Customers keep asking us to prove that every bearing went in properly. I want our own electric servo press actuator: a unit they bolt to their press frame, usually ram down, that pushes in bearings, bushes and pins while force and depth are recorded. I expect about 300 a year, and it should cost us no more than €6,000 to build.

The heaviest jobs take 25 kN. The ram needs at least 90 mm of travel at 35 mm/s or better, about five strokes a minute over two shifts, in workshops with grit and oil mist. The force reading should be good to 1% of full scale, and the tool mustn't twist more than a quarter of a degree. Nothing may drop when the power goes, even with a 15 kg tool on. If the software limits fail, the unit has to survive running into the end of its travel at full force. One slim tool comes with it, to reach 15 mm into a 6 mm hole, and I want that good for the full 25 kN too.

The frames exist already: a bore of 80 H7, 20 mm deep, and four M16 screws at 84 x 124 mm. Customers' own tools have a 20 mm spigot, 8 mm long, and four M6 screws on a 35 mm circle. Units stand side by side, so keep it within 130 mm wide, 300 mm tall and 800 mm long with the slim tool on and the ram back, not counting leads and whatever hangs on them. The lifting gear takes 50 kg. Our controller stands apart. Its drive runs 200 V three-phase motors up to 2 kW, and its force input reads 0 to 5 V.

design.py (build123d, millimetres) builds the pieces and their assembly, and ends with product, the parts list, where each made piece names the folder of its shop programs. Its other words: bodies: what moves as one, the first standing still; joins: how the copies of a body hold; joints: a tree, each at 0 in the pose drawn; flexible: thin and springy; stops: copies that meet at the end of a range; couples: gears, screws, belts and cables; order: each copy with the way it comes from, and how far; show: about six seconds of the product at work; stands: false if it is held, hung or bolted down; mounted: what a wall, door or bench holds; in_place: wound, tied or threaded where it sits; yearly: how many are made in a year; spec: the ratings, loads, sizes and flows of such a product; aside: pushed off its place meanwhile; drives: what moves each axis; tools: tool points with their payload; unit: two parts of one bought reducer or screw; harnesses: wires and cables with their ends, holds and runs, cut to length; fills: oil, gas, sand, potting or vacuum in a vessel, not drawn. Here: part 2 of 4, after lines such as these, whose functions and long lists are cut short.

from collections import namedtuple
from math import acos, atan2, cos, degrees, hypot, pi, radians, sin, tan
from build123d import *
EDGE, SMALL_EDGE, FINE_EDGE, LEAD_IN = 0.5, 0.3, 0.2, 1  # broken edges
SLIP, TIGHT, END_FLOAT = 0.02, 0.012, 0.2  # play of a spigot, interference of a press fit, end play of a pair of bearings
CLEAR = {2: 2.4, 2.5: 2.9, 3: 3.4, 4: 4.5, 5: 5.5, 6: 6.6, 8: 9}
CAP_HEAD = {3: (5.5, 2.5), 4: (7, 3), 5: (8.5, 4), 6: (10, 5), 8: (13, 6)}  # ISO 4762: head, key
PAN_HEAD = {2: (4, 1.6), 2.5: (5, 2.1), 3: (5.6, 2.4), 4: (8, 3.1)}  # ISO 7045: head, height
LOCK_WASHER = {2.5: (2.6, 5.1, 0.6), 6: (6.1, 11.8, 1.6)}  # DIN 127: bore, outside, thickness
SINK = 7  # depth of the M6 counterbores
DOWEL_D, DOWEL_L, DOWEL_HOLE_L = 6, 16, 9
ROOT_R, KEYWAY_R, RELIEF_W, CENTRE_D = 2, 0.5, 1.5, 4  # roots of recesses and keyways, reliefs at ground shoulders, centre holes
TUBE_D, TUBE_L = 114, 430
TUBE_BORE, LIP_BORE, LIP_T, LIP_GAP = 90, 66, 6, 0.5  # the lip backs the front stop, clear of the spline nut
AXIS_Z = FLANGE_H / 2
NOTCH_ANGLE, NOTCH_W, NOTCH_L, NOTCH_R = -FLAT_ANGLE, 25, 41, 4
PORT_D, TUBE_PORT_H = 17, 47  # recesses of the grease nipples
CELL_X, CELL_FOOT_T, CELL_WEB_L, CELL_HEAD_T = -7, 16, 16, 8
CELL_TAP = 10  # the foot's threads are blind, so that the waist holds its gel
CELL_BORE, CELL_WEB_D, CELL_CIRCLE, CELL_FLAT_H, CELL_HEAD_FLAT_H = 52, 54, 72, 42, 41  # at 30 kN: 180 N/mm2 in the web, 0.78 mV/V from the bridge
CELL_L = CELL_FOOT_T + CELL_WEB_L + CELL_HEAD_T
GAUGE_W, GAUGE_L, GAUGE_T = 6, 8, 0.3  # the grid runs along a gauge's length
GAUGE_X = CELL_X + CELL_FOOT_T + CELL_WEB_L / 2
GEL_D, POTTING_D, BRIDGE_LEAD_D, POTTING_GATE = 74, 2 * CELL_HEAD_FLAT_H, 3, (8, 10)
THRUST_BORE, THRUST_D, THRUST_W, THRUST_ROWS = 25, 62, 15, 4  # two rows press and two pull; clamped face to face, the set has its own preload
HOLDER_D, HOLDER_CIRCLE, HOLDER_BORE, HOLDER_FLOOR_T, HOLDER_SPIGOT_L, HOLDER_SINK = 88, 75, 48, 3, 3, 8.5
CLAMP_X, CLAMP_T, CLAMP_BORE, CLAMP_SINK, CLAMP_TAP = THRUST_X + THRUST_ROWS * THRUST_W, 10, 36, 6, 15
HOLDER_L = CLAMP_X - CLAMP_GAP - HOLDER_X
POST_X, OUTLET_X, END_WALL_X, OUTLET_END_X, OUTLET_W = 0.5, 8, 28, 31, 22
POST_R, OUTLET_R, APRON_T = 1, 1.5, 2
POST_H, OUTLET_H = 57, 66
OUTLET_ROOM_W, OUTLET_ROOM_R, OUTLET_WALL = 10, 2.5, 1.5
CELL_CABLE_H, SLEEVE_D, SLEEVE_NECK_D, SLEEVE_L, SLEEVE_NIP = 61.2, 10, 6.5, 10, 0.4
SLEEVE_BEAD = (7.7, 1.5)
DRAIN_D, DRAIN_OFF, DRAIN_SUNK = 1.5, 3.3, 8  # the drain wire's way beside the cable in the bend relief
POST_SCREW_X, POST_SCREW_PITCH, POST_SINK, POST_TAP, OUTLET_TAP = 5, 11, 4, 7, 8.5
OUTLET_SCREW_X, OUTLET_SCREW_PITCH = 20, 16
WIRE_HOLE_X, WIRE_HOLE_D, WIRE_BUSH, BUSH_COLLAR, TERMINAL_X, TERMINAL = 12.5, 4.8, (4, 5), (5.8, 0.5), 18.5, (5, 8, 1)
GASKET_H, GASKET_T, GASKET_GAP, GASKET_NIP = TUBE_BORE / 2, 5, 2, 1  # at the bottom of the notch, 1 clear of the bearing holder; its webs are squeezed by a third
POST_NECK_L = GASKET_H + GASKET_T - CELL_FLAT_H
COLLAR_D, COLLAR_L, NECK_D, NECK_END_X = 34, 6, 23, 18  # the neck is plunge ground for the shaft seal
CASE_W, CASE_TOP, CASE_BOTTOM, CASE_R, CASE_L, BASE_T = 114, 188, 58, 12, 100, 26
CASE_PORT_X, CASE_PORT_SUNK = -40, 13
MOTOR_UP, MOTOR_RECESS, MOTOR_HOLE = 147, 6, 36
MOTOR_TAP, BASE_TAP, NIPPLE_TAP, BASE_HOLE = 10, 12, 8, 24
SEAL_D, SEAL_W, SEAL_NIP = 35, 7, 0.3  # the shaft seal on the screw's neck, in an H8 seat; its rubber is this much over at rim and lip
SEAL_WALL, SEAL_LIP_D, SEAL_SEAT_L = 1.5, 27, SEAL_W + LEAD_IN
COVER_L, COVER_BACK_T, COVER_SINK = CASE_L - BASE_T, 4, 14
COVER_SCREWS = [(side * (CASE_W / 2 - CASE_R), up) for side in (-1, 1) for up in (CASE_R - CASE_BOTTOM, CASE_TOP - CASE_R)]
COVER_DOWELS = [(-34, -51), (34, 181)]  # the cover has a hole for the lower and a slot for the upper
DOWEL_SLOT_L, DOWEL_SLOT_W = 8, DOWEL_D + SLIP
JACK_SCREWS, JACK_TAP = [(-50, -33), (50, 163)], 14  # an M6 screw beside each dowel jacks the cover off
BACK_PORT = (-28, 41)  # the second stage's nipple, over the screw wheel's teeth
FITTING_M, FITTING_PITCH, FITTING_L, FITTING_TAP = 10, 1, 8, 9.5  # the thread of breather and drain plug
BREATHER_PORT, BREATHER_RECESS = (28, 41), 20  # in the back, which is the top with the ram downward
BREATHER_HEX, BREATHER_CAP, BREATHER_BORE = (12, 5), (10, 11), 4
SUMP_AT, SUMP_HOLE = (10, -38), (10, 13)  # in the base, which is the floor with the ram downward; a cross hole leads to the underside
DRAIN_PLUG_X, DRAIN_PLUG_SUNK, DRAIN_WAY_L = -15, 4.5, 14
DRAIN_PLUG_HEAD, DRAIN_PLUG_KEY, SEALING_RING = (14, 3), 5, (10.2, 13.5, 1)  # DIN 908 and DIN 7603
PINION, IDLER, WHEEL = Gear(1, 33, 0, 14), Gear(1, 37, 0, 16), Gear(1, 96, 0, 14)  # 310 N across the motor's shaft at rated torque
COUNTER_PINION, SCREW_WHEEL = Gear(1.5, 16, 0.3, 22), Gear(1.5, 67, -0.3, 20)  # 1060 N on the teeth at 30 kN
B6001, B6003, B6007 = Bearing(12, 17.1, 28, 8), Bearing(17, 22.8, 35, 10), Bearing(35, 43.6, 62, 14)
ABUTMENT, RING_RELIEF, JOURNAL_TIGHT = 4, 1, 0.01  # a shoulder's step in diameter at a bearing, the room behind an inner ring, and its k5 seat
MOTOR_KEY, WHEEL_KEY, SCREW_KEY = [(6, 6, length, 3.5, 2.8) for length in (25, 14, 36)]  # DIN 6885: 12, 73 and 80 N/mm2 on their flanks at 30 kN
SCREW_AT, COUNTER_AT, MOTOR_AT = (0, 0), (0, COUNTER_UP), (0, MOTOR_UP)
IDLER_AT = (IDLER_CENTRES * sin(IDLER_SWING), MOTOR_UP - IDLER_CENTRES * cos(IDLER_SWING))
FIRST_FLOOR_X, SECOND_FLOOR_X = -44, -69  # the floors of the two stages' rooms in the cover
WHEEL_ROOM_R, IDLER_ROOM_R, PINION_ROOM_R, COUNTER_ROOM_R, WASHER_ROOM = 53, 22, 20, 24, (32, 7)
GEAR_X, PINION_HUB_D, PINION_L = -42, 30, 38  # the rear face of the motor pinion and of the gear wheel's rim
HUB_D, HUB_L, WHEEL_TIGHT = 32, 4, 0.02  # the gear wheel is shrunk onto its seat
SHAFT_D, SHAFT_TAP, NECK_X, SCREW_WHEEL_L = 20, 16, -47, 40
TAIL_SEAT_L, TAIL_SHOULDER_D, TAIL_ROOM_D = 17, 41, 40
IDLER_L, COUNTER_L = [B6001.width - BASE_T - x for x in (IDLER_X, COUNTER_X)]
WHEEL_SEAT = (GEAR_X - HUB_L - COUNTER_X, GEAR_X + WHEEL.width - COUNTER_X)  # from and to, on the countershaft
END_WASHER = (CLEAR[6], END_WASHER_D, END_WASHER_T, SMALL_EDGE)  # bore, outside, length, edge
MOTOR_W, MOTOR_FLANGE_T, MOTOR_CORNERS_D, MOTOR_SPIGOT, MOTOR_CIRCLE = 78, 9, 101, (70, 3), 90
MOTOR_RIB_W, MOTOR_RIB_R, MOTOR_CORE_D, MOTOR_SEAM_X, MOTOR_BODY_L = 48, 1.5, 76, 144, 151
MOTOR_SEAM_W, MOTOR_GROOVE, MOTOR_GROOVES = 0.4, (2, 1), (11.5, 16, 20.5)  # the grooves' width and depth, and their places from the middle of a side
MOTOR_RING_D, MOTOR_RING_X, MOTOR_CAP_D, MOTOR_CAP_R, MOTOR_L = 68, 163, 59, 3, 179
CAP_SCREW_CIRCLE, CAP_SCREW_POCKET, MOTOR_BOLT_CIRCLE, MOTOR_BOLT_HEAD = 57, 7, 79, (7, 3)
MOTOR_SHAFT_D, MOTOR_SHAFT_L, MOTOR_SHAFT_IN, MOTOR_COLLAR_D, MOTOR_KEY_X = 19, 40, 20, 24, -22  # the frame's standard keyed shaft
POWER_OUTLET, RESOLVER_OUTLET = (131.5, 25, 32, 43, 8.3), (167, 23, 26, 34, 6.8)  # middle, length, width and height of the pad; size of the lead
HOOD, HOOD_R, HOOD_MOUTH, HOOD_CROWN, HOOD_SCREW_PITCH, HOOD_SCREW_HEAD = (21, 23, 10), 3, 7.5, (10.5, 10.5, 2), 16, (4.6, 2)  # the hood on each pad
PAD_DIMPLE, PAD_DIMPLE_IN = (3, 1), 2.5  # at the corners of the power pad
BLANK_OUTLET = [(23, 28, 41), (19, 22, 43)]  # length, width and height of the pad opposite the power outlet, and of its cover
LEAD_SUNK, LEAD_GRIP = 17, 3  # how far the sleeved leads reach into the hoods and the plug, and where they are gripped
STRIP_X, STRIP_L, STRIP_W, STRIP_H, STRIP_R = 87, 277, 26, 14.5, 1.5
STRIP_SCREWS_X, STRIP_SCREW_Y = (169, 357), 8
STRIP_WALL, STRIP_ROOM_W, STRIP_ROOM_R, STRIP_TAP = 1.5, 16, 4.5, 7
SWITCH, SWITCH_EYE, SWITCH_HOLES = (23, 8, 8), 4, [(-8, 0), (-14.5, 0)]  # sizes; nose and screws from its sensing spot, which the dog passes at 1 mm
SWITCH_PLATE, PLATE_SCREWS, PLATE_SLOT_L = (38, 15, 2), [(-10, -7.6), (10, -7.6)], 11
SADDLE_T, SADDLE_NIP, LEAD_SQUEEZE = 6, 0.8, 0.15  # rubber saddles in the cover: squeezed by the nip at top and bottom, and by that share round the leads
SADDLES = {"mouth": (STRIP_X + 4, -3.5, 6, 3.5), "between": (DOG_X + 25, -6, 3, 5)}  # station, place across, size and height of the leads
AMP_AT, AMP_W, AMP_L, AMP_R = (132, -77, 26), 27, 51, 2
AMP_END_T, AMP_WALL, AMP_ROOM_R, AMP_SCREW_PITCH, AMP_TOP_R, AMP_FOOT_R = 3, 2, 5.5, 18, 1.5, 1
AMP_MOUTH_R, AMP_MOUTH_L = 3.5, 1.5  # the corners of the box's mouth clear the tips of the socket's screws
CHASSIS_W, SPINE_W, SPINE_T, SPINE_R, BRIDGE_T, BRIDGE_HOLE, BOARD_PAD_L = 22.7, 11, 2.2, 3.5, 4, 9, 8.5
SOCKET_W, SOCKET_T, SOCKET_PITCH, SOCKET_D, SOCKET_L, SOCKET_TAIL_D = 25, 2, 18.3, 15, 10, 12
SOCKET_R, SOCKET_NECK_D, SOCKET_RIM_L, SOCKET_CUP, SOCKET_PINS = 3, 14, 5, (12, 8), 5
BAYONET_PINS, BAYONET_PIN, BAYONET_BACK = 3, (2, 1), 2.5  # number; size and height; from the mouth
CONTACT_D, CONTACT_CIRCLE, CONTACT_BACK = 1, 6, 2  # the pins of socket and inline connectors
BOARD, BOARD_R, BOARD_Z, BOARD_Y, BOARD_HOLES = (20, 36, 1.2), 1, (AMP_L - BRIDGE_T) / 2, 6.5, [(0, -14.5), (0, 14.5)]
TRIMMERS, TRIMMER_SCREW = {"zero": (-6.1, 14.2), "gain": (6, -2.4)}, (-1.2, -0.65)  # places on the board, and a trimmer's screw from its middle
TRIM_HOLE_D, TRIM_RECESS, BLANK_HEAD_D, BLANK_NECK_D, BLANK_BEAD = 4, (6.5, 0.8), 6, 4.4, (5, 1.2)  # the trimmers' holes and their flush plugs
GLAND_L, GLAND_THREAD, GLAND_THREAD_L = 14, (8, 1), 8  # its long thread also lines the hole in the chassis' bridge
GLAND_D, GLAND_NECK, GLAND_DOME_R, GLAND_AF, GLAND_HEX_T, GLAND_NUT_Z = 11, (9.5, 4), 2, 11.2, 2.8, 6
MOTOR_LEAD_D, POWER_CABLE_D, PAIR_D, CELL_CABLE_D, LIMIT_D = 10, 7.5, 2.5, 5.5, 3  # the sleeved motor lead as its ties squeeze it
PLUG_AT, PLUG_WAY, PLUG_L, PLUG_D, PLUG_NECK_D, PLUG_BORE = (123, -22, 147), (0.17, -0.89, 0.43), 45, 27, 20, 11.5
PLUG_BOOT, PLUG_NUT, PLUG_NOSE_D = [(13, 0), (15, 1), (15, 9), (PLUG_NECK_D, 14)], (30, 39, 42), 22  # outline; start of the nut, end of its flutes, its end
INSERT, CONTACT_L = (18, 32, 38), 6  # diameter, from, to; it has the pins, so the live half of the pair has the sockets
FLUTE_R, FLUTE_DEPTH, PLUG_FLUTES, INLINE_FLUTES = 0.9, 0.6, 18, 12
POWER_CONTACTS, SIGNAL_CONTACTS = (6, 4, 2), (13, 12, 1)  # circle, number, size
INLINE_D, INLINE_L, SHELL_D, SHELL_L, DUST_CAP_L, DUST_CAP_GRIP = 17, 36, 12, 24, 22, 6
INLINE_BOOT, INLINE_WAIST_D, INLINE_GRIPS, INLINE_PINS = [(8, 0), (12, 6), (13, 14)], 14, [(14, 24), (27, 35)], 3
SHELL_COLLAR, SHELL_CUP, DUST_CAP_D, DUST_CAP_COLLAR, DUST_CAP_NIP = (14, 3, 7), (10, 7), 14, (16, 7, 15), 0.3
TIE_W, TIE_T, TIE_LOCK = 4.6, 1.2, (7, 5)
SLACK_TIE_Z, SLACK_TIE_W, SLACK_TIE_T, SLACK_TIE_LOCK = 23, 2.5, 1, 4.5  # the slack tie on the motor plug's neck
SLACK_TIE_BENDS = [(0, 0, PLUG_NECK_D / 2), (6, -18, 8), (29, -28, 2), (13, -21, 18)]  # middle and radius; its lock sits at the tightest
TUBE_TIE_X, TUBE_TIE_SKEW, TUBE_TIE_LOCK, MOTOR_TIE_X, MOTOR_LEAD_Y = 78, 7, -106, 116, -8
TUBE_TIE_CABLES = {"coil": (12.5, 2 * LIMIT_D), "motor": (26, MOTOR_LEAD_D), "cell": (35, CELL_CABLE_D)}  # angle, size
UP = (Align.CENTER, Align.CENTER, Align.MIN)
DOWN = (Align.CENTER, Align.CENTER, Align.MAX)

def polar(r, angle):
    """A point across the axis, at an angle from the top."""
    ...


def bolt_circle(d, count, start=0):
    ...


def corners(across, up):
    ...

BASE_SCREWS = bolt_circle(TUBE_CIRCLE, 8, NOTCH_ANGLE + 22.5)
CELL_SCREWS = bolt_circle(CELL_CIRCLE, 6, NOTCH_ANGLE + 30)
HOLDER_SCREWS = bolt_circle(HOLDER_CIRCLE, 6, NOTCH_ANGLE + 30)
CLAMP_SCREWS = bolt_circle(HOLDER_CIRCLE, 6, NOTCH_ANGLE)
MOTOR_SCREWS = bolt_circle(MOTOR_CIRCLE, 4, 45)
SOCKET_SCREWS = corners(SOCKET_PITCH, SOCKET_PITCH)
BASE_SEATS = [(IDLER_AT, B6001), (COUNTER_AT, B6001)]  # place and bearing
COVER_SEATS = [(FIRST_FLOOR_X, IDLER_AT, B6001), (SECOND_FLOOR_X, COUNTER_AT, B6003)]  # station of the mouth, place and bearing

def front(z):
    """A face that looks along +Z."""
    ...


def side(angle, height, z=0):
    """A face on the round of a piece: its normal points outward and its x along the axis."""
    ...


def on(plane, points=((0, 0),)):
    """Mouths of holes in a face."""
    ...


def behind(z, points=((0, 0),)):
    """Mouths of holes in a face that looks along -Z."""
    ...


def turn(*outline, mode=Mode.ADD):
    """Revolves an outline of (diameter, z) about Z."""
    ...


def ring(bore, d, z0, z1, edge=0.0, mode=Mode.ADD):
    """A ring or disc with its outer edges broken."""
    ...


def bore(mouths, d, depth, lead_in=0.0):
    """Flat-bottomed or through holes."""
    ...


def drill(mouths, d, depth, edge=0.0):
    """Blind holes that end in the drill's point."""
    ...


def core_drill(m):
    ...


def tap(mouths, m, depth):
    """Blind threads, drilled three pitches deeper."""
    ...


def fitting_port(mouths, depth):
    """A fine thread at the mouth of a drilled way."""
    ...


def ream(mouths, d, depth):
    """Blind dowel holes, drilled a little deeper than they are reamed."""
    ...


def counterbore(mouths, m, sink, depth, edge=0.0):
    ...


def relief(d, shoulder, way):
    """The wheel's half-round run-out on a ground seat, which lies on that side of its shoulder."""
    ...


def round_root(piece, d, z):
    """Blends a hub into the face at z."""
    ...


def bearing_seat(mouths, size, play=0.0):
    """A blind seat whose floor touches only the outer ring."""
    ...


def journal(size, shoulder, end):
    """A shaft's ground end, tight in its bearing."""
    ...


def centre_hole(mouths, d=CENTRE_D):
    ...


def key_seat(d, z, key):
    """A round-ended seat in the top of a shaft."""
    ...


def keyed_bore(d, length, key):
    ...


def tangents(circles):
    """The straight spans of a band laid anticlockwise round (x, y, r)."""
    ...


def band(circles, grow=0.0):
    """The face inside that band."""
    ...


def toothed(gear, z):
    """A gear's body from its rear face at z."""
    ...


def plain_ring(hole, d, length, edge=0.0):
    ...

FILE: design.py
def make_bearing_holder():
    """Hangs on the load cell, clear of the tube, so that no thrust passes by the gauges."""
    with BuildPart() as holder:
        ring(0, HOLDER_D, 0, HOLDER_L, EDGE)
        ring(0, CELL_BORE - SLIP, -HOLDER_SPIGOT_L, EDGE, EDGE)
        bore(on(front(HOLDER_L)), THRUST_D, HOLDER_L - HOLDER_FLOOR_T, EDGE)
        bore(on(front(HOLDER_L)), HOLDER_BORE, HOLDER_L + HOLDER_SPIGOT_L)
        counterbore(on(front(HOLDER_L), HOLDER_SCREWS), 5, HOLDER_SINK, HOLDER_L)
        tap(on(front(HOLDER_L), CLAMP_SCREWS), 6, CLAMP_TAP)
    return holder.part


def make_clamp_ring():
    """Presses the outer rings onto the holder's floor; its screws are tightened crosswise to 6 N m."""
    with BuildPart() as clamp:
        ring(CLAMP_BORE, HOLDER_D, 0, CLAMP_T, FINE_EDGE)
        bore(behind(0), CELL_BORE, RING_RELIEF)  # clears the inner ring
        counterbore(on(front(CLAMP_T), CLAMP_SCREWS), 6, CLAMP_SINK, CLAMP_T)
    return clamp.part


def make_load_cell():
    """A thin gauged tube between two flanges. Its foot also centres the body tube on the case."""
    head = CELL_FOOT_T + CELL_WEB_L
    with BuildPart() as cell:
        ring(CELL_BORE, TUBE_BORE - SLIP, 0, CELL_FOOT_T, EDGE)
        ring(CELL_BORE, CELL_WEB_D, CELL_FOOT_T, head)
        ring(CELL_BORE, HOLDER_D, head, CELL_L, EDGE)
        fillet([e for e in cell.edges().filter_by(GeomType.CIRCLE) if abs(e.radius - CELL_WEB_D / 2) < 1e-3], ROOT_R)
        tap(behind(0, CELL_SCREWS), 6, CELL_TAP)
        bore(behind(head, HOLDER_SCREWS), 5, CELL_HEAD_T)
        for height, z in ((CELL_FLAT_H, 0), (CELL_HEAD_FLAT_H, head)):  # the outlet's seat, and room under its free end
            with Locations(side(NOTCH_ANGLE, height, z)):
                Box(CELL_FOOT_T, TUBE_BORE, 5, align=(Align.MIN, Align.CENTER, Align.MIN), mode=Mode.SUBTRACT)
        tap(on(side(NOTCH_ANGLE, CELL_FLAT_H, -CELL_X), post_screws()), 3, POST_TAP)
    return cell.part


def gauge(along, across):
    """A foil on the top of the web."""
    with BuildPart(mode=Mode.PRIVATE) as foil:
        ring(CELL_WEB_D, CELL_WEB_D + 2 * GAUGE_T, -along / 2, along / 2)
        Box(across, CELL_WEB_D, along, align=(Align.CENTER, Align.MIN, Align.CENTER), mode=Mode.INTERSECT)
    return foil.part


def make_strain_gauge():
    """Its grid lies along the load, and is shortened by it."""
    return gauge(GAUGE_L, GAUGE_W)


def make_cross_gauge():
    """The same foil, turned so that its grid lies round the web, and is stretched."""
    return gauge(GAUGE_W, GAUGE_L)


def make_cell_potting():
    """Closes the cell's waist and grips the bridge's wires. Under it, gauges, joints and wires lie in silicone gel; neither carries thrust."""
    with BuildPart() as potting:
        ring(GEL_D, POTTING_D, -CELL_WEB_L / 2, CELL_WEB_L / 2)
        with Locations(side(0, CELL_FLAT_H, -CELL_WEB_L / 2)):  # the gate, struck off level with the foot's flat: it closes the post's wire hole from below
            Box(*POTTING_GATE, (POTTING_D - GEL_D) / 2, align=(Align.MIN, Align.CENTER, Align.MAX))
        bore(on(side(0, CELL_FLAT_H, WIRE_HOLE_X - GAUGE_X)), BRIDGE_LEAD_D, CELL_FLAT_H)
    return potting.part


def post_screws():
    return [(POST_SCREW_X, s * POST_SCREW_PITCH / 2) for s in (-1, 1)]


def outlet_screws():
    return [(OUTLET_SCREW_X, s * OUTLET_SCREW_PITCH / 2) for s in (-1, 1)]


def post_outline():
    with BuildSketch(mode=Mode.PRIVATE) as outline, Locations((POST_X, 0)):
        RectangleRounded(OUTLET_END_X - POST_X, OUTLET_W, POST_R, align=(Align.MIN, Align.CENTER))
    return outline.sketch


def post_neck():
    with BuildSketch(mode=Mode.PRIVATE) as neck, Locations((GASKET_GAP, 0)):
        RectangleRounded(OUTLET_END_X - 2 * GASKET_GAP, NOTCH_W - 2 * GASKET_GAP, POST_R, align=(Align.MIN, Align.CENTER))
    return neck.sketch


def outlet_room():
    with BuildSketch(mode=Mode.PRIVATE) as room, Locations((OUTLET_X + OUTLET_WALL, 0)):
        RectangleRounded(OUTLET_END_X - OUTLET_X, OUTLET_ROOM_W, OUTLET_ROOM_R, align=(Align.MIN, Align.CENTER))
    return room.sketch


def end_wall():
    """The outer face of the post's end wall, about the cable."""
    return Plane((OUTLET_END_X, 0, CELL_CABLE_H - CELL_FLAT_H), x_dir=(0, 1, 0), z_dir=(1, 0, 0))


def make_outlet_post():
    """Stands on the cell's foot and reaches out through the tube's notch. Its end wall holds the cable, so the cap lifts off alone."""
    height = POST_H - CELL_FLAT_H
    with BuildPart() as post:
        extrude(post_outline().moved(Pos(0, 0, POST_NECK_L)), OUTLET_H - CELL_FLAT_H - POST_NECK_L)
        with BuildSketch(Plane.YZ):  # the end wall is rounded like the cap
            RectangleRounded(OUTLET_W, 2 * (OUTLET_H - CELL_FLAT_H), OUTLET_R)
        extrude(amount=OUTLET_END_X, mode=Mode.INTERSECT)
        extrude(post_neck(), POST_NECK_L)  # takes the gasket
        with Locations((END_WALL_X, 0, height)):
            Box(END_WALL_X, OUTLET_W, OUTLET_H - POST_H, align=(Align.MAX, Align.CENTER, Align.MIN), mode=Mode.SUBTRACT)
        counterbore(on(front(height), post_screws()), 3, POST_SINK, height)
        tap(on(front(height), outlet_screws()), 2.5, OUTLET_TAP)
        bore(on(front(height), [(WIRE_HOLE_X, 0)]), WIRE_HOLE_D, height)
        bore(on(end_wall()), SLEEVE_NECK_D, OUTLET_END_X - END_WALL_X)
    return post.part


def make_notch_gasket():
    """Open-cell filter foam round the post's neck. It keeps grit out of the tube, and lets it breathe the 0.2 litres of each stroke"""
    with BuildPart() as gasket:
        with BuildSketch() as outline:
            with Locations((NOTCH_L / 2, 0)):
                Rectangle(NOTCH_L + 2 * GASKET_NIP, NOTCH_W + 2 * GASKET_NIP)
            fillet(outline.vertices().group_by(Axis.X)[-1], NOTCH_R + GASKET_NIP)
            fillet(outline.vertices().group_by(Axis.X)[0], GASKET_NIP)
            add(post_neck(), mode=Mode.SUBTRACT)
        extrude(amount=GASKET_T)
    return gasket.part


def make_outlet_cap():
    """Covers the bridge's terminals, and with its apron the post's screws."""
    height = OUTLET_H - POST_H
    with BuildPart() as cap:
        with Locations((POST_X, 0)):
            Box(END_WALL_X - POST_X, OUTLET_W, height, align=(Align.MIN, Align.CENTER, Align.MIN))
        fillet(cap.edges().filter_by(Axis.X).group_by(Axis.Z)[-1], OUTLET_R)
        with Locations((OUTLET_X, 0, APRON_T)):
            Box(OUTLET_X, OUTLET_W, height, align=(Align.MAX, Align.CENTER, Align.MIN), mode=Mode.SUBTRACT)
        extrude(outlet_room(), height - OUTLET_WALL, mode=Mode.SUBTRACT)
        bore(on(front(height), outlet_screws()), CLEAR[2.5], height)
    return cap.part


def make_cable_sleeve():
    """Bend relief, squeezed in the post's end wall, with a bead behind it; Z = 0 on that wall."""
    inside, (bead_d, bead_l) = END_WALL_X - OUTLET_END_X, SLEEVE_BEAD
    with BuildPart() as sleeve:
        ring(CELL_CABLE_D, SLEEVE_NECK_D + SLEEVE_NIP, inside, 0)
        turn((CELL_CABLE_D, inside - bead_l), (SLEEVE_NECK_D - SLEEVE_NIP, inside - bead_l), (bead_d, inside), (CELL_CABLE_D, inside))
        ring(CELL_CABLE_D, SLEEVE_D, 0, SLEEVE_L, SMALL_EDGE)
        bore(on(front(SLEEVE_L), [(0, DRAIN_OFF)]), DRAIN_D, DRAIN_SUNK)
    return sleeve.part


def make_wire_bush():
    """Lines the post's hole for the gauge wires; its collar keeps it from creeping down onto the cell."""
    height = POST_H - CELL_FLAT_H
    with BuildPart() as bush:
        ring(*WIRE_BUSH, 0, height + FINE_EDGE, FINE_EDGE)
        ring(WIRE_BUSH[0], BUSH_COLLAR[0], height, height + BUSH_COLLAR[1])
    return bush.part


def make_terminal_strip():
    with BuildPart() as strip:
        Box(*TERMINAL, align=UP)
    return strip.part


# ================================================================ drive case
def case_outline():
    with BuildSketch(mode=Mode.PRIVATE) as outline, Locations((0, (CASE_TOP - CASE_BOTTOM) / 2)):
        RectangleRounded(CASE_W, CASE_TOP + CASE_BOTTOM, CASE_R)
    return outline.sketch


def cover_rooms():
    """The outline and the floor's station of each stage's room"""
    screw, wheel = (*SCREW_AT, WHEEL_ROOM_R), (*COUNTER_AT, WHEEL_ROOM_R)
    return [(band([screw, wheel, (*IDLER_AT, IDLER_ROOM_R), (*MOTOR_AT, PINION_ROOM_R), wheel]), FIRST_FLOOR_X),
            (band([screw, (*COUNTER_AT, COUNTER_ROOM_R)]), SECOND_FLOOR_X)]


def drain_seat():
    """The floor of the drain plug's recess, in the base's underside."""
    return Plane((SUMP_AT[0], DRAIN_PLUG_SUNK - CASE_BOTTOM, BASE_T + DRAIN_PLUG_X), x_dir=(1, 0, 0), z_dir=(0, -1, 0))


def make_case_base():
    with BuildPart() as base:
        extrude(case_outline(), BASE_T)
        chamfer(base.edges().filter_by(Plane.XY), EDGE)
        face = front(BASE_T)
        bore(on(face), TUBE_BORE, -CELL_X, EDGE)
        bore(on(face), BASE_HOLE, BASE_T)
        bore(behind(0), SEAL_D, SEAL_SEAT_L, LEAD_IN)
        bore(on(face, [MOTOR_AT]), MOTOR_SPIGOT[0], MOTOR_RECESS, EDGE)
        bore(on(face, [MOTOR_AT]), MOTOR_HOLE, BASE_T)
        tap(on(face, [(x, y + MOTOR_UP) for x, y in MOTOR_SCREWS]), 6, MOTOR_TAP)
        for at, size in BASE_SEATS:
            bearing_seat(behind(0, [at]), size, END_FLOAT)
        counterbore(behind(0, BASE_SCREWS + CELL_SCREWS), 6, SINK, BASE_T)
        tap(behind(0, COVER_SCREWS), 6, BASE_TAP)
        ream(behind(0, COVER_DOWELS), DOWEL_D - TIGHT, DOWEL_HOLE_L)
        drill(behind(0, [SUMP_AT]), *SUMP_HOLE)
        bore(on(drain_seat().offset(DRAIN_PLUG_SUNK)), PORT_D, DRAIN_PLUG_SUNK, EDGE)
        fitting_port(on(drain_seat()), DRAIN_WAY_L)
    return base.part


def make_shaft_seal():
    """Bought. Its open side and its lip face the gears, at Z = 0; its steel insert and garter spring are drawn as one with the rubber"""
    rim, hollow, back = SEAL_D + SEAL_NIP, SEAL_D - 2 * SEAL_WALL, SEAL_W - SEAL_WALL
    with BuildPart() as seal:
        turn((hollow, 0), (rim, 0), (rim, SEAL_W - LEAD_IN), (rim - LEAD_IN, SEAL_W), (BASE_HOLE, SEAL_W), (BASE_HOLE, SEAL_W / 2), (NECK_D - SEAL_NIP, SEAL_WALL),
             (BASE_HOLE, EDGE), (SEAL_LIP_D, EDGE), (SEAL_LIP_D, back), (hollow, back))
    return seal.part


def make_drain_plug():
    """DIN 908"""
    head_d, head_t = DRAIN_PLUG_HEAD
    with BuildPart() as plug:
        shank(FITTING_M, FITTING_L)
        Cylinder(head_d / 2, head_t, align=UP)
        hex_socket(head_t, DRAIN_PLUG_KEY, DRAIN_PLUG_KEY)
    return plug.part


def make_breather_valve():
    """Bought. It lets air and surplus grease out before they lift a seal's lip; its sprung poppet lies shut under the cap"""
    (across, hex_t), (cap_d, height) = BREATHER_HEX, BREATHER_CAP
    with BuildPart() as valve:
        shank(FITTING_M, FITTING_L)
        with BuildSketch():
            RegularPolygon(across / 2, 6, major_radius=False)
        extrude(amount=hex_t)
        ring(0, cap_d, hex_t, height, LEAD_IN)
        bore(behind(-FITTING_L), BREATHER_BORE, FITTING_L + hex_t)
    return valve.part


def dowel_slot():
    """In line with both dowels: its flanks set the cover's angle, and its length takes up their scatter and the aluminium's growth"""
    (x0, y0), (x1, y1) = COVER_DOWELS
    with BuildSketch(front(COVER_L), mode=Mode.PRIVATE) as slot, Locations((x1, y1)):
        SlotOverall(DOWEL_SLOT_L, DOWEL_SLOT_W, rotation=degrees(atan2(y1 - y0, x1 - x0)))
    return slot.sketch


def make_case_cover():
    """The gears' housing, with the rear bearing of each shaft. A film of sealant closes the base's joints with it and with the motor."""
    with BuildPart() as cover:
        extrude(case_outline(), COVER_L)
        chamfer(cover.edges().group_by(Axis.Z)[-1], EDGE)
        chamfer(cover.edges().group_by(Axis.Z)[0], LEAD_IN)
        for room, floor in cover_rooms():
            extrude(room.moved(Pos(0, 0, CASE_L + floor)), COVER_L, dir=(0, 0, 1), mode=Mode.SUBTRACT)
        for floor, at, size in COVER_SEATS:
            bearing_seat(on(front(CASE_L + floor), [at]), size)
        deep = CASE_L + SECOND_FLOOR_X
        bore(on(front(deep)), B6007.outside, TAIL_SEAT_L, EDGE)  # the screw's tail bearing floats, so that no thrust passes by the load cell
        bore(on(front(deep)), TAIL_ROOM_D, deep - COVER_BACK_T)
        bore(on(front(CASE_L + FIRST_FLOOR_X), [MOTOR_AT]), *WASHER_ROOM)
        port = on(side(0, CASE_TOP, CASE_L + CASE_PORT_X))
        bore(port, PORT_D, CASE_PORT_SUNK, EDGE)
        bore(port, 6, CASE_TOP - MOTOR_UP)
        bore(behind(0, [BACK_PORT]), PORT_D, CASE_PORT_SUNK, EDGE)
        bore(behind(0, [BACK_PORT]), 6, CASE_PORT_SUNK + NIPPLE_TAP)
        bore(behind(0, [BACK_PORT]), core_drill(6), deep)
        bore(behind(0, [BREATHER_PORT]), BREATHER_RECESS, CASE_PORT_SUNK, EDGE)
        fitting_port(behind(CASE_PORT_SUNK, [BREATHER_PORT]), deep - CASE_PORT_SUNK)
        counterbore(behind(0, COVER_SCREWS), 6, COVER_SINK, COVER_L, SMALL_EDGE)
        bore(behind(0, JACK_SCREWS), 6, COVER_L)
        drill(behind(0, JACK_SCREWS), CLEAR[6], COVER_L - JACK_TAP, SMALL_EDGE)
        ream(on(front(COVER_L), COVER_DOWELS[:1]), DOWEL_D, DOWEL_HOLE_L)
        extrude(dowel_slot(), -DOWEL_HOLE_L, mode=Mode.SUBTRACT)
    return cover.part


# ================================================================ reduction
def make_motor_pinion():
    """Keyed to the motor's shaft, and drawn against its collar by the end screw."""
    with BuildPart() as pinion:
        toothed(PINION, 0)
        ring(0, PINION_HUB_D, 0, PINION_L, EDGE)
        keyed_bore(MOTOR_SHAFT_D, PINION_L, MOTOR_KEY)
    return pinion.part


def make_idler_gear():
    """Spans the way from the motor's pinion to the gear wheel; it is one with its two journals."""
    shoulders = (B6001.width, IDLER_L - B6001.width)
    with BuildPart() as idler:
        toothed(IDLER, (IDLER_L - IDLER.width) / 2)
        ring(0, B6001.bore + ABUTMENT, *shoulders)
        for shoulder, end in zip(shoulders, (0, IDLER_L)):
            journal(B6001, shoulder, end)
        centre_hole(behind(0) + on(front(IDLER_L)))
    return idler.part


def make_gear_wheel():
    with BuildPart() as wheel:
        toothed(WHEEL, HUB_L)
        ring(0, HUB_D, 0, HUB_L)
        round_root(wheel, HUB_D, HUB_L)
        keyed_bore(SHAFT_D, HUB_L + WHEEL.width, WHEEL_KEY)
    return wheel.part


def make_countershaft():
    """The second stage's pinion is cut on it, between its bearings."""
    start, end = WHEEL_SEAT
    with BuildPart() as shaft:
        toothed(COUNTER_PINION, start - COUNTER_PINION.width)
        ring(0, B6003.bore + ABUTMENT, B6003.width, start)
        ring(0, SHAFT_D + WHEEL_TIGHT, start - EDGE, end, EDGE)
        relief(SHAFT_D + WHEEL_TIGHT, start, 1)
        ring(0, B6001.bore + ABUTMENT, end, COUNTER_L - B6001.width)
        journal(B6003, B6003.width, 0)
        journal(B6001, COUNTER_L - B6001.width, COUNTER_L)
        key_seat(SHAFT_D, (start + end) / 2, WHEEL_KEY)
        centre_hole(behind(0) + on(front(COUNTER_L)))
    return shaft.part


def make_screw_wheel():
    """Its long hub is tight on the screw, and carries the tail bearing."""
    with BuildPart() as wheel:
        toothed(SCREW_WHEEL, SCREW_WHEEL_L - SCREW_WHEEL.width)
        ring(0, TAIL_SHOULDER_D, TAIL_SEAT_L, SCREW_WHEEL_L)
        round_root(wheel, TAIL_SHOULDER_D, SCREW_WHEEL_L - SCREW_WHEEL.width)
        journal(B6007, TAIL_SEAT_L, 0)
        keyed_bore(SHAFT_D, SCREW_WHEEL_L, SCREW_KEY)
    return wheel.part


def make_end_washer():
    return plain_ring(*END_WASHER)


# ================================================================ motor, bought
def hood_point(outlet, depth):
    """A point of a lead's way through its hood, so far behind the mouth, in the product's frame."""
    return (outlet[0] + HOOD[0] / 2 - depth, outlet[3] + HOOD_MOUTH, AXIS_Z + MOTOR_UP)


def cross_head(places, d, height):
    """The head of a screw that belongs to a bought unit."""
    with Locations(*places):
        Cone(d / 2, 0.4 * d, height, align=UP)
    with Locations(*[p * Pos(0, 0, height) * Rot(0, 0, a) for p in places for a in (0, 90)]):
        Box(0.55 * d, 0.14 * d, height / 2, align=DOWN, mode=Mode.SUBTRACT)


def make_motor_case():
    with BuildPart() as motor:
        with BuildSketch():
            Rectangle(MOTOR_W, MOTOR_W)
            Circle(MOTOR_CORNERS_D / 2, mode=Mode.INTERSECT)
        extrude(amount=MOTOR_FLANGE_T)
        with BuildSketch(mode=Mode.PRIVATE) as section:
            RectangleRounded(MOTOR_W, MOTOR_RIB_W, MOTOR_RIB_R)
            RectangleRounded(MOTOR_RIB_W, MOTOR_W, MOTOR_RIB_R)
            Circle(MOTOR_CORE_D / 2)
        for z0, z1 in ((MOTOR_FLANGE_T + MOTOR_SEAM_W, MOTOR_SEAM_X), (MOTOR_SEAM_X + MOTOR_SEAM_W, MOTOR_BODY_L)):  # stator frame and rear bracket, with their seams
            extrude(section.sketch.moved(Pos(0, 0, z0)), z1 - z0)
        ring(0, MOTOR_CORE_D - 2 * EDGE, 0, MOTOR_BODY_L)
        for angle in (0, 90, 180, 270):  # grooves between the ribs; the side with the outlets has only the outermost pair
            grooves = MOTOR_GROOVES[-1:] if angle == 90 else MOTOR_GROOVES
            with Locations(*on(side(angle, MOTOR_W / 2, MOTOR_FLANGE_T), [(0, s * y) for y in grooves for s in (-1, 1)])):
                Box(MOTOR_SEAM_X - MOTOR_FLANGE_T, *MOTOR_GROOVE, align=(Align.MIN, Align.CENTER, Align.MAX), mode=Mode.SUBTRACT)
        ring(0, MOTOR_SPIGOT[0] - SLIP, -MOTOR_SPIGOT[1], LEAD_IN, EDGE)
        ring(0, MOTOR_RING_D, MOTOR_SEAM_X, MOTOR_RING_X, MOTOR_RIB_R)
        ring(0, MOTOR_CAP_D, MOTOR_BODY_L, MOTOR_L)
        fillet(motor.edges().group_by(Axis.Z)[-1], MOTOR_CAP_R)
        cap_screws = bolt_circle(CAP_SCREW_CIRCLE, 4, 45)
        bore(on(front(MOTOR_L), cap_screws), CAP_SCREW_POCKET, MOTOR_L - MOTOR_RING_X)
        cross_head(on(front(MOTOR_RING_X), cap_screws), *PAN_HEAD[3])
        cross_head(on(front(MOTOR_BODY_L), bolt_circle(MOTOR_BOLT_CIRCLE, 4, 30)), *MOTOR_BOLT_HEAD)  # through bolts
        for middle, length, width, pad_h, lead_d in (POWER_OUTLET, RESOLVER_OUTLET):
            with BuildSketch(side(90, pad_h, middle)):
                RectangleRounded(length, width, HOOD_R)
            extrude(amount=-HOOD[2])
            with BuildSketch(side(90, pad_h, middle)):
                RectangleRounded(*HOOD[:2], HOOD_R)
            extrude(amount=HOOD[2])
            fillet(motor.edges(Select.LAST).group_by(Axis.X)[-1], LEAD_IN)
            with BuildSketch(front(middle)), Locations((pad_h + HOOD_MOUTH, 0)):
                RectangleRounded(*HOOD_CROWN)
            extrude(amount=HOOD[0] / 2, both=True)
            bore(on(front(middle + HOOD[0] / 2), [(pad_h + HOOD_MOUTH, 0)]), lead_d, LEAD_SUNK)
            cross_head(on(side(90, pad_h + HOOD[2], middle), [(0, s * HOOD_SCREW_PITCH / 2) for s in (-1, 1)]), *HOOD_SCREW_HEAD)
        middle, length, width, pad_h, _ = POWER_OUTLET
        bore(on(side(90, pad_h, middle), corners(length - 2 * PAD_DIMPLE_IN, width - 2 * PAD_DIMPLE_IN)), *PAD_DIMPLE)
        for length, width, height in BLANK_OUTLET:
            with BuildSketch(side(-90, height, middle)):
                RectangleRounded(length, width, HOOD_R)
            extrude(amount=-HOOD[2])
        bore(behind(0, MOTOR_SCREWS), CLEAR[6], MOTOR_FLANGE_T)
        bore(behind(-MOTOR_SPIGOT[1]), MOTOR_COLLAR_D + 0.1, MOTOR_SPIGOT[1] + MOTOR_SHAFT_IN + 0.1)
    return motor.part

def make_motor_shaft():
    with BuildPart() as shaft:
        ring(0, MOTOR_SHAFT_D, -MOTOR_SHAFT_L, 0, EDGE)
        ring(0, MOTOR_COLLAR_D, GEAR_X + PINION_L, MOTOR_SHAFT_IN, FINE_EDGE)
        key_seat(MOTOR_SHAFT_D, MOTOR_KEY_X, MOTOR_KEY)
        tap(behind(-MOTOR_SHAFT_L), 6, SHAFT_TAP)
    return shaft.part


# ================================================================ limit switches
def make_switch_cover():
    """A channel with one thick wall for its screws; the leads leave at the open rear end."""
    with BuildPart() as cover:
        Box(STRIP_L, STRIP_W, STRIP_H, align=(Align.MIN, Align.CENTER, Align.MIN))
        fillet(cover.edges().filter_by(Axis.X).group_by(Axis.Z)[-1], STRIP_R)
        with BuildSketch(), Locations((0, STRIP_WALL - STRIP_W / 2)):
            RectangleRounded(2 * (STRIP_L - STRIP_WALL), STRIP_ROOM_W, STRIP_ROOM_R, align=(Align.CENTER, Align.MIN))
        extrude(amount=STRIP_H - STRIP_WALL, mode=Mode.SUBTRACT)
        bore(on(front(STRIP_H), [(x - STRIP_X, STRIP_SCREW_Y) for x in STRIP_SCREWS_X]), CLEAR[4], STRIP_H)
    return cover.part


def saddle(name):
    """Fills the cover's channel, and is pushed over the leads; X runs across the flat and Y away from it."""
    _, across, d, height = SADDLES[name]
    with BuildPart() as block:
        with BuildSketch():
            with Locations((STRIP_WALL - STRIP_W / 2, -SADDLE_NIP)):
                RectangleRounded(STRIP_ROOM_W, STRIP_H - STRIP_WALL + 2 * SADDLE_NIP, EDGE, align=Align.MIN)
            with Locations((across, height)):
                Circle(d * (1 - LEAD_SQUEEZE) / 2, mode=Mode.SUBTRACT)
                Rectangle(LIMIT_D - LEAD_IN, 2 * height, align=(Align.CENTER, Align.MAX), mode=Mode.SUBTRACT)
        extrude(amount=SADDLE_T)
    return block.part


def make_end_saddle():
    """Closes the cover's open end against grit, and takes the pull of both leads"""
    return saddle("mouth")


def make_lead_saddle():
    """Keeps the front switch's lead clear of the dog's slot"""
    return saddle("between")


def switch_plate_outline():
    with BuildSketch(mode=Mode.PRIVATE) as outline:
        with Locations((0, SWITCH[1] / 2)):
            RectangleRounded(*SWITCH_PLATE[:2], 1, align=(Align.CENTER, Align.MAX))
        with Locations(*PLATE_SCREWS):
            SlotOverall(PLATE_SLOT_L, CLEAR[3], mode=Mode.SUBTRACT)
        with Locations(*SWITCH_HOLES):
            Circle(CLEAR[3] / 2, mode=Mode.SUBTRACT)
    return outline.sketch


def make_switch_plate():
    """Reaches over the slot with the switch under it; its own slots set the switching point"""
    with BuildPart() as plate:
        extrude(switch_plate_outline(), SWITCH_PLATE[2])
    return plate.part


def make_limit_switch():
    """Bought. Z = 0 on its mounting face; it senses on the opposite one."""
    with BuildPart() as switch:
        with Locations((SWITCH_EYE, 0)):
            Box(*SWITCH, align=(Align.MAX, Align.CENTER, Align.MAX))
        chamfer(switch.edges().filter_by(Axis.X), EDGE)
        bore(on(front(0), SWITCH_HOLES), 3, SWITCH[2])
    return switch.part


# ================================================================ preamplifier; Z is up, from the socket's face
def amplifier_screws():
    return [(s * AMP_SCREW_PITCH / 2, 0) for s in (-1, 1)]


def trimmer_holes():
    return [mouth * Pos(*TRIMMER_SCREW) for mouth in on(board_plane().offset(BOARD_Y + AMP_W / 2), TRIMMERS.values())]


def make_amplifier_box():
    with BuildPart() as box:
        with BuildSketch(front(AMP_END_T)):
            RectangleRounded(AMP_W, AMP_W, AMP_R)
        extrude(amount=AMP_L - AMP_END_T)
        fillet(box.edges().group_by(Axis.Z)[-1], AMP_TOP_R)
        with BuildSketch():
            RectangleRounded(AMP_W - 2 * AMP_WALL, AMP_W - 2 * AMP_WALL, AMP_ROOM_R)
        extrude(amount=AMP_L - AMP_END_T, mode=Mode.SUBTRACT)
        with BuildSketch(front(AMP_END_T)):
            RectangleRounded(AMP_W - 2 * AMP_WALL, AMP_W - 2 * AMP_WALL, AMP_MOUTH_R)
        extrude(amount=AMP_MOUTH_L, mode=Mode.SUBTRACT)
        bore(on(front(AMP_L)), GLAND_THREAD[0], AMP_END_T)
        bore(on(front(AMP_L), amplifier_screws()), CLEAR[2], AMP_END_T)
        bore(trimmer_holes(), TRIM_HOLE_D, AMP_W / 2)  # in the side toward the tube
        bore(trimmer_holes(), *TRIM_RECESS)
    return box.part


def make_blanking_plug():
    """Closes a trimmer's hole; Z = 0 on the box's outside"""
    (bead_d, bead_l), head_t = BLANK_BEAD, TRIM_RECESS[1]
    with BuildPart() as plug:
        turn((0, -AMP_WALL - bead_l), (TRIM_HOLE_D - LEAD_IN, -AMP_WALL - bead_l), (bead_d, -AMP_WALL), (BLANK_NECK_D, -AMP_WALL), (BLANK_NECK_D, -head_t), (0, -head_t))
        ring(0, BLANK_HEAD_D, -head_t, 0, FINE_EDGE)
    return plug.part


def spine_windows():
    """What is cut away beside the spine, seen from the board."""
    with BuildSketch(board_plane(), mode=Mode.PRIVATE) as windows, GridLocations(2 * SPINE_W, 0, 2, 1):
        RectangleRounded(SPINE_W, 2 * (BOARD_Z - AMP_END_T), SPINE_R)
    return windows.sketch


def make_amplifier_chassis():
    """The box's end plate, with a spine that carries the board and a bridge that the box is screwed to."""
    top, room = AMP_L - AMP_END_T, 2 * (BOARD_Z - AMP_END_T)
    with BuildPart() as chassis:
        with BuildSketch():
            RectangleRounded(AMP_W, AMP_W, AMP_R)
        extrude(amount=AMP_END_T)
        fillet(chassis.edges().group_by(Axis.Z)[0], AMP_FOOT_R)
        with BuildSketch():
            RectangleRounded(CHASSIS_W, CHASSIS_W, AMP_ROOM_R)
        extrude(amount=top)
        with Locations(board_plane()):
            Box(AMP_W, room, AMP_W, align=UP, mode=Mode.SUBTRACT)
            Box(AMP_W, room - 2 * BOARD_PAD_L, CHASSIS_W / 2 - SPINE_T - BOARD_Y, align=DOWN, mode=Mode.SUBTRACT)  # clears the solder joints
        extrude(spine_windows(), -AMP_W, mode=Mode.SUBTRACT)
        bore(on(board_plane(), BOARD_HOLES), 2, AMP_W)
        bore(behind(0), SOCKET_TAIL_D + EDGE, AMP_END_T)
        bore(behind(0, SOCKET_SCREWS), 2.5, AMP_END_T + LEAD_IN)
        bore(on(front(top)), BRIDGE_HOLE, BRIDGE_T)
        bore(on(front(top), amplifier_screws()), 2, BRIDGE_T)
    return chassis.part


def board_plane():
    return Plane((0, BOARD_Y, BOARD_Z), x_dir=(1, 0, 0), z_dir=(0, -1, 0))


def make_amplifier_board():
    with BuildPart() as board:
        with BuildSketch():
            RectangleRounded(*BOARD[:2], BOARD_R)
            with Locations(*BOARD_HOLES):
                Circle(2.2 / 2, mode=Mode.SUBTRACT)
        extrude(amount=BOARD[2])
    return board.part


def cup_with_pins(mouth, cup, count):
    bore(on(front(mouth)), *cup)
    with Locations(*on(front(mouth - cup[1]), bolt_circle(CONTACT_CIRCLE, count))):
        Cylinder(CONTACT_D / 2, cup[1] - CONTACT_BACK, align=UP)


def make_amplifier_socket():
    """A square-flanged round bayonet receptacle, shell size 10."""
    mouth, (pin_d, pin_h) = SOCKET_T + SOCKET_L, BAYONET_PIN
    with BuildPart() as socket:
        with BuildSketch():
            RectangleRounded(SOCKET_W, SOCKET_W, SOCKET_R)
        extrude(amount=SOCKET_T)
        ring(0, SOCKET_TAIL_D, -AMP_END_T, 0)
        ring(0, SOCKET_NECK_D, 0, mouth - LEAD_IN)
        ring(0, SOCKET_D, mouth - SOCKET_RIM_L, mouth, EDGE)
        with Locations(*[side(90 + 360 * k / BAYONET_PINS, SOCKET_D / 2, mouth - BAYONET_BACK) for k in range(BAYONET_PINS)]):
            Cylinder(pin_d / 2, 2 * pin_h)
        cup_with_pins(mouth, SOCKET_CUP, SOCKET_PINS)
        bore(on(front(SOCKET_T), SOCKET_SCREWS), CLEAR[2.5], SOCKET_T)
    return socket.part


def make_cable_gland():
    neck_d, neck_l = GLAND_NECK
    with BuildPart() as gland:
        ring(0, GLAND_THREAD[0], -GLAND_THREAD_L, 0)
        turn((0, 0), (neck_d, 0), (neck_d, neck_l), (GLAND_D, neck_l), (GLAND_D, GLAND_L), (0, GLAND_L))
        fillet(gland.edges().group_by(Axis.Z)[-1], GLAND_DOME_R)
        with BuildSketch(front(0), front(GLAND_NUT_Z)):
            RegularPolygon(GLAND_AF / 2, 6, major_radius=False, rotation=30)
        extrude(amount=GLAND_HEX_T)
        bore(on(front(GLAND_L)), CELL_CABLE_D, GLAND_L + GLAND_THREAD_L)
    return gland.part


# ================================================================ plugs and ties; a plug's cable enters at Z = 0
def flutes(d, z0, z1, count):
    with BuildSketch(front(z0)) as grips, PolarLocations(d / 2 + FLUTE_R - FLUTE_DEPTH, count):
        Circle(FLUTE_R)
    extrude(grips.sketch, z1 - z0, mode=Mode.SUBTRACT)


def make_motor_plug():
    start, fluted, end = PLUG_NUT
    with BuildPart() as plug:
        turn((0, 0), *PLUG_BOOT, (PLUG_NECK_D, start), (0, start))
        ring(0, PLUG_D, start, end, LEAD_IN)
        flutes(PLUG_D, start, fluted, PLUG_FLUTES)
        ring(0, PLUG_NOSE_D, fluted, PLUG_L, EDGE)
        bore(on(front(PLUG_L)), INSERT[0], PLUG_L - INSERT[1])
        bore(behind(0), PLUG_BORE, LEAD_SUNK, EDGE)
    return plug.part


def make_motor_plug_insert():
    with BuildPart() as insert:
        ring(0, *INSERT)
        for circle, count, d in (POWER_CONTACTS, SIGNAL_CONTACTS):
            with Locations(*on(front(INSERT[2]), bolt_circle(circle, count, 180 / count))):
                Cylinder(d / 2, CONTACT_L, align=UP)
    return insert.part


def make_inline_connector():
    boot = INLINE_BOOT[-1][1]
    with BuildPart() as body:
        turn((0, 0), *INLINE_BOOT, (0, boot))
        ring(0, INLINE_WAIST_D, boot, INLINE_L)
        for grip in INLINE_GRIPS:
            ring(0, INLINE_D, *grip, LEAD_IN)
            flutes(INLINE_D, *grip, INLINE_FLUTES)
    return body.part


def make_connector_shell():
    with BuildPart() as shell:
        ring(0, SHELL_D, 0, SHELL_L, SMALL_EDGE)
        ring(0, *SHELL_COLLAR, EDGE)
        cup_with_pins(SHELL_L, SHELL_CUP, INLINE_PINS)
    return shell.part


def make_dust_cap():
    with BuildPart() as cap:
        ring(0, DUST_CAP_D, 0, DUST_CAP_L, EDGE)
        ring(0, *DUST_CAP_COLLAR, LEAD_IN)
        flutes(*DUST_CAP_COLLAR, INLINE_FLUTES)
        bore(behind(0), SHELL_D - DUST_CAP_NIP, DUST_CAP_GRIP)
    return cap.part


def tie(circles, locks, skew=0):
    """A cable tie drawn tight round circles, with a lock on each face; it may lie askew about Y."""
    with BuildPart() as strap:
        with BuildSketch():
            add(band(circles, TIE_T))
            add(band(circles), mode=Mode.SUBTRACT)
        extrude(amount=TUBE_D / 2, both=True)
        Box(2 * TUBE_D, 2 * TUBE_D, TIE_W, rotation=(0, -skew, 0), mode=Mode.INTERSECT)
        for face in locks:
            with BuildSketch(face.offset(0.1)):
                RectangleRounded(TIE_LOCK[0], TIE_LOCK[0], 1)
            extrude(amount=TIE_LOCK[1])
    return strap.part


def under_tube_tie(name):
    angle, d = TUBE_TIE_CABLES[name]
    return (*polar((TUBE_D + d) / 2 + 0.1, angle), d / 2 + 0.1)


def under_motor_tie():
    return (MOTOR_LEAD_Y, -(MOTOR_W + MOTOR_LEAD_D) / 2 - 0.1, MOTOR_LEAD_D / 2 + 0.1)


def tube_tie_lead(y):
    """How far the skewed tie lies ahead of its middle."""
    return y * tan(radians(TUBE_TIE_SKEW))


def make_tube_tie():
    lock = side(TUBE_TIE_LOCK, TUBE_D / 2, tube_tie_lead(polar(TUBE_D / 2, TUBE_TIE_LOCK)[0]))
    return tie([(0, 0, TUBE_D / 2), *[under_tube_tie(n) for n in ("cell", "motor", "coil")]], [lock], TUBE_TIE_SKEW)


def make_motor_tie():
    a, b = MOTOR_W / 2 - MOTOR_RIB_R, MOTOR_RIB_W / 2 - MOTOR_RIB_R
    ribs = [(x, y, MOTOR_RIB_R) for x, y in ((b, -a), (a, -b), (a, b), (b, a), (-b, a), (-a, b), (-a, -b), (-b, -a))]
    locks = [Plane(side(angle, MOTOR_W / 2).location * Pos(0, across)) for angle, across in ((-90, 0), (90, 3 - b))]
    start, end, normal = tangents([ribs[-1], under_motor_tie()])[0]
    locks.append(Plane(Vector(start) * 0.75 + Vector(end) * 0.25, x_dir=(0, 0, 1), z_dir=(cos(normal), sin(normal), 0)))
    return tie(ribs + [under_motor_tie()], locks)


def make_slack_tie():
    """Hangs on the motor plug's neck, round the leads that pass under it."""
    x, y, r = min(SLACK_TIE_BENDS, key=lambda bend: bend[2])
    with BuildPart() as strap:
        with BuildSketch():
            add(band(SLACK_TIE_BENDS, SLACK_TIE_T))
            add(band(SLACK_TIE_BENDS), mode=Mode.SUBTRACT)
        extrude(amount=SLACK_TIE_W / 2, both=True)
        with BuildSketch(), Locations((x + r, y - r)):
            RectangleRounded(SLACK_TIE_LOCK, SLACK_TIE_LOCK, EDGE)
        extrude(amount=SLACK_TIE_LOCK / 2, both=True)
    return strap.part


# ================================================================ standard parts
def shank(m, length):
    tip = min(0.12 * m, 0.6)
    turn((0, -length), (m - 2 * tip, -length), (m, tip - length), (m, 0), (0, 0))


def hex_socket(z, across, depth):
    with BuildSketch(front(z)) as socket:
        RegularPolygon(across / 2, 6, major_radius=False)
    extrude(socket.sketch, -depth, mode=Mode.SUBTRACT)


def make_cap_screw(m, length):
    head, key = CAP_HEAD[m]
    with BuildPart() as screw:
        shank(m, length)
        turn((0, 0), (head, 0), (head, 0.9 * m), (0.9 * head, m), (0, m))
        hex_socket(m, key, 0.55 * m)
    return screw.part


def make_pan_screw(m, length):
    head, height = PAN_HEAD[m]
    with BuildPart() as screw:
        Cylinder(head / 2, height, align=UP)
        fillet(screw.edges().group_by(Axis.Z)[-1], 0.55 * height)
        shank(m, length)
        with Locations(*[Location((0, 0, height), (0, 0, a)) for a in (0, 90)]):
            Box(0.5 * head, 0.12 * head, 0.55 * height, align=DOWN, mode=Mode.SUBTRACT)
    return screw.part


def make_button_screw(length):
    """ISO 7380 M6."""
    with BuildPart() as screw:
        shank(6, length)
        turn((0, 0), (10.5, 0), (10.5, 0.5), (9.5, 1.3), (7.4, 2.4), (4.6, 3.3), (0, 3.3))
        hex_socket(3.3, 3.9, 2)
    return screw.part


def make_set_screw(m, length):
    with BuildPart() as screw:
        shank(m, length)
        hex_socket(0, m / 2, m / 2)
    return screw.part


def make_lock_washer(m):
    """Pressed flat under its screw."""
    hole, d, thickness = LOCK_WASHER[m]
    with BuildPart() as washer:
        ring(hole, d, 0, thickness)
        Box(thickness / 2, d, thickness, align=(Align.CENTER, Align.MAX, Align.MIN), mode=Mode.SUBTRACT)
    return washer.part


def make_dowel(d, length):
    return plain_ring(0, d, length, d / 10)


def make_key(key):
    with BuildPart() as piece:
        with BuildSketch():
            SlotOverall(key[2], key[0])
        extrude(amount=key[1])
        chamfer(piece.edges().filter_by(Plane.XY), SMALL_EDGE)
    return piece.part


def make_inner_ring(size):
    """The radial bearings are sealed and greased for life. The row of balls is drawn as one bead on the inner ring"""
    with BuildPart() as inner:
        ring(size.bore, size.inner, 0, size.width)
        with Locations((0, 0, size.width / 2)):
            Torus(size.inner / 2, size.width / 8)
    return inner.part


def make_outer_ring(size):
    with BuildPart() as outer:
        ring(size.inner + 4 * SLIP, size.outside, 0, size.width, SMALL_EDGE)
        with Locations((0, 0, size.width / 2)):
            Torus(size.inner / 2, size.width / 8 + 2 * SLIP, mode=Mode.SUBTRACT)
    return outer.part


def make_grease_nipple():
    """DIN 71412 A, M6."""
    with BuildPart() as nipple:
        shank(6, 5.5)
        with BuildSketch():
            RegularPolygon(7 / 2, 6, major_radius=False)
        extrude(amount=3)
        turn((0, 3), (5.5, 3), (4.2, 5.5), (4.2, 6.3), (6.5, 7.8), (6.5, 8.6), (4, 10.5), (0, 10.5))
        bore(on(front(10.5)), 1.8, 16)
    return nipple.part


def make_funnel_nipple():
    """DIN 3405 A, M6. It passes under the limit switches, and takes a pointed nozzle through the tube's slot"""
    with BuildPart() as nipple:
        shank(6, 6.5)
        with BuildSketch():
            RegularPolygon(7 / 2, 6, major_radius=False)
        extrude(amount=3)
        bore(on(front(3)), 1.8, 9.5, 2)
    return nipple.part


# ================================================================ places in the product
def axial(x, up=0.0, y=0.0, turned=0.0):
    """The frame of a piece on a shaft, at station x and a height above the ram's axis."""
    return Plane((x, y, AXIS_Z + up), x_dir=(0, 1, 0), z_dir=(1, 0, 0)).location * Rot(0, 0, turned)


def radial(angle, height, x=0.0, across=0.0):
    """The frame of a piece on the tube's round."""
    return axial(0) * side(angle, height, x).location * Pos(0, across, 0)


def heads_forward(x, points, up=0.0, turned=0.0):
    return [axial(x, up, turned=turned) * p for p in on(front(0), points)]
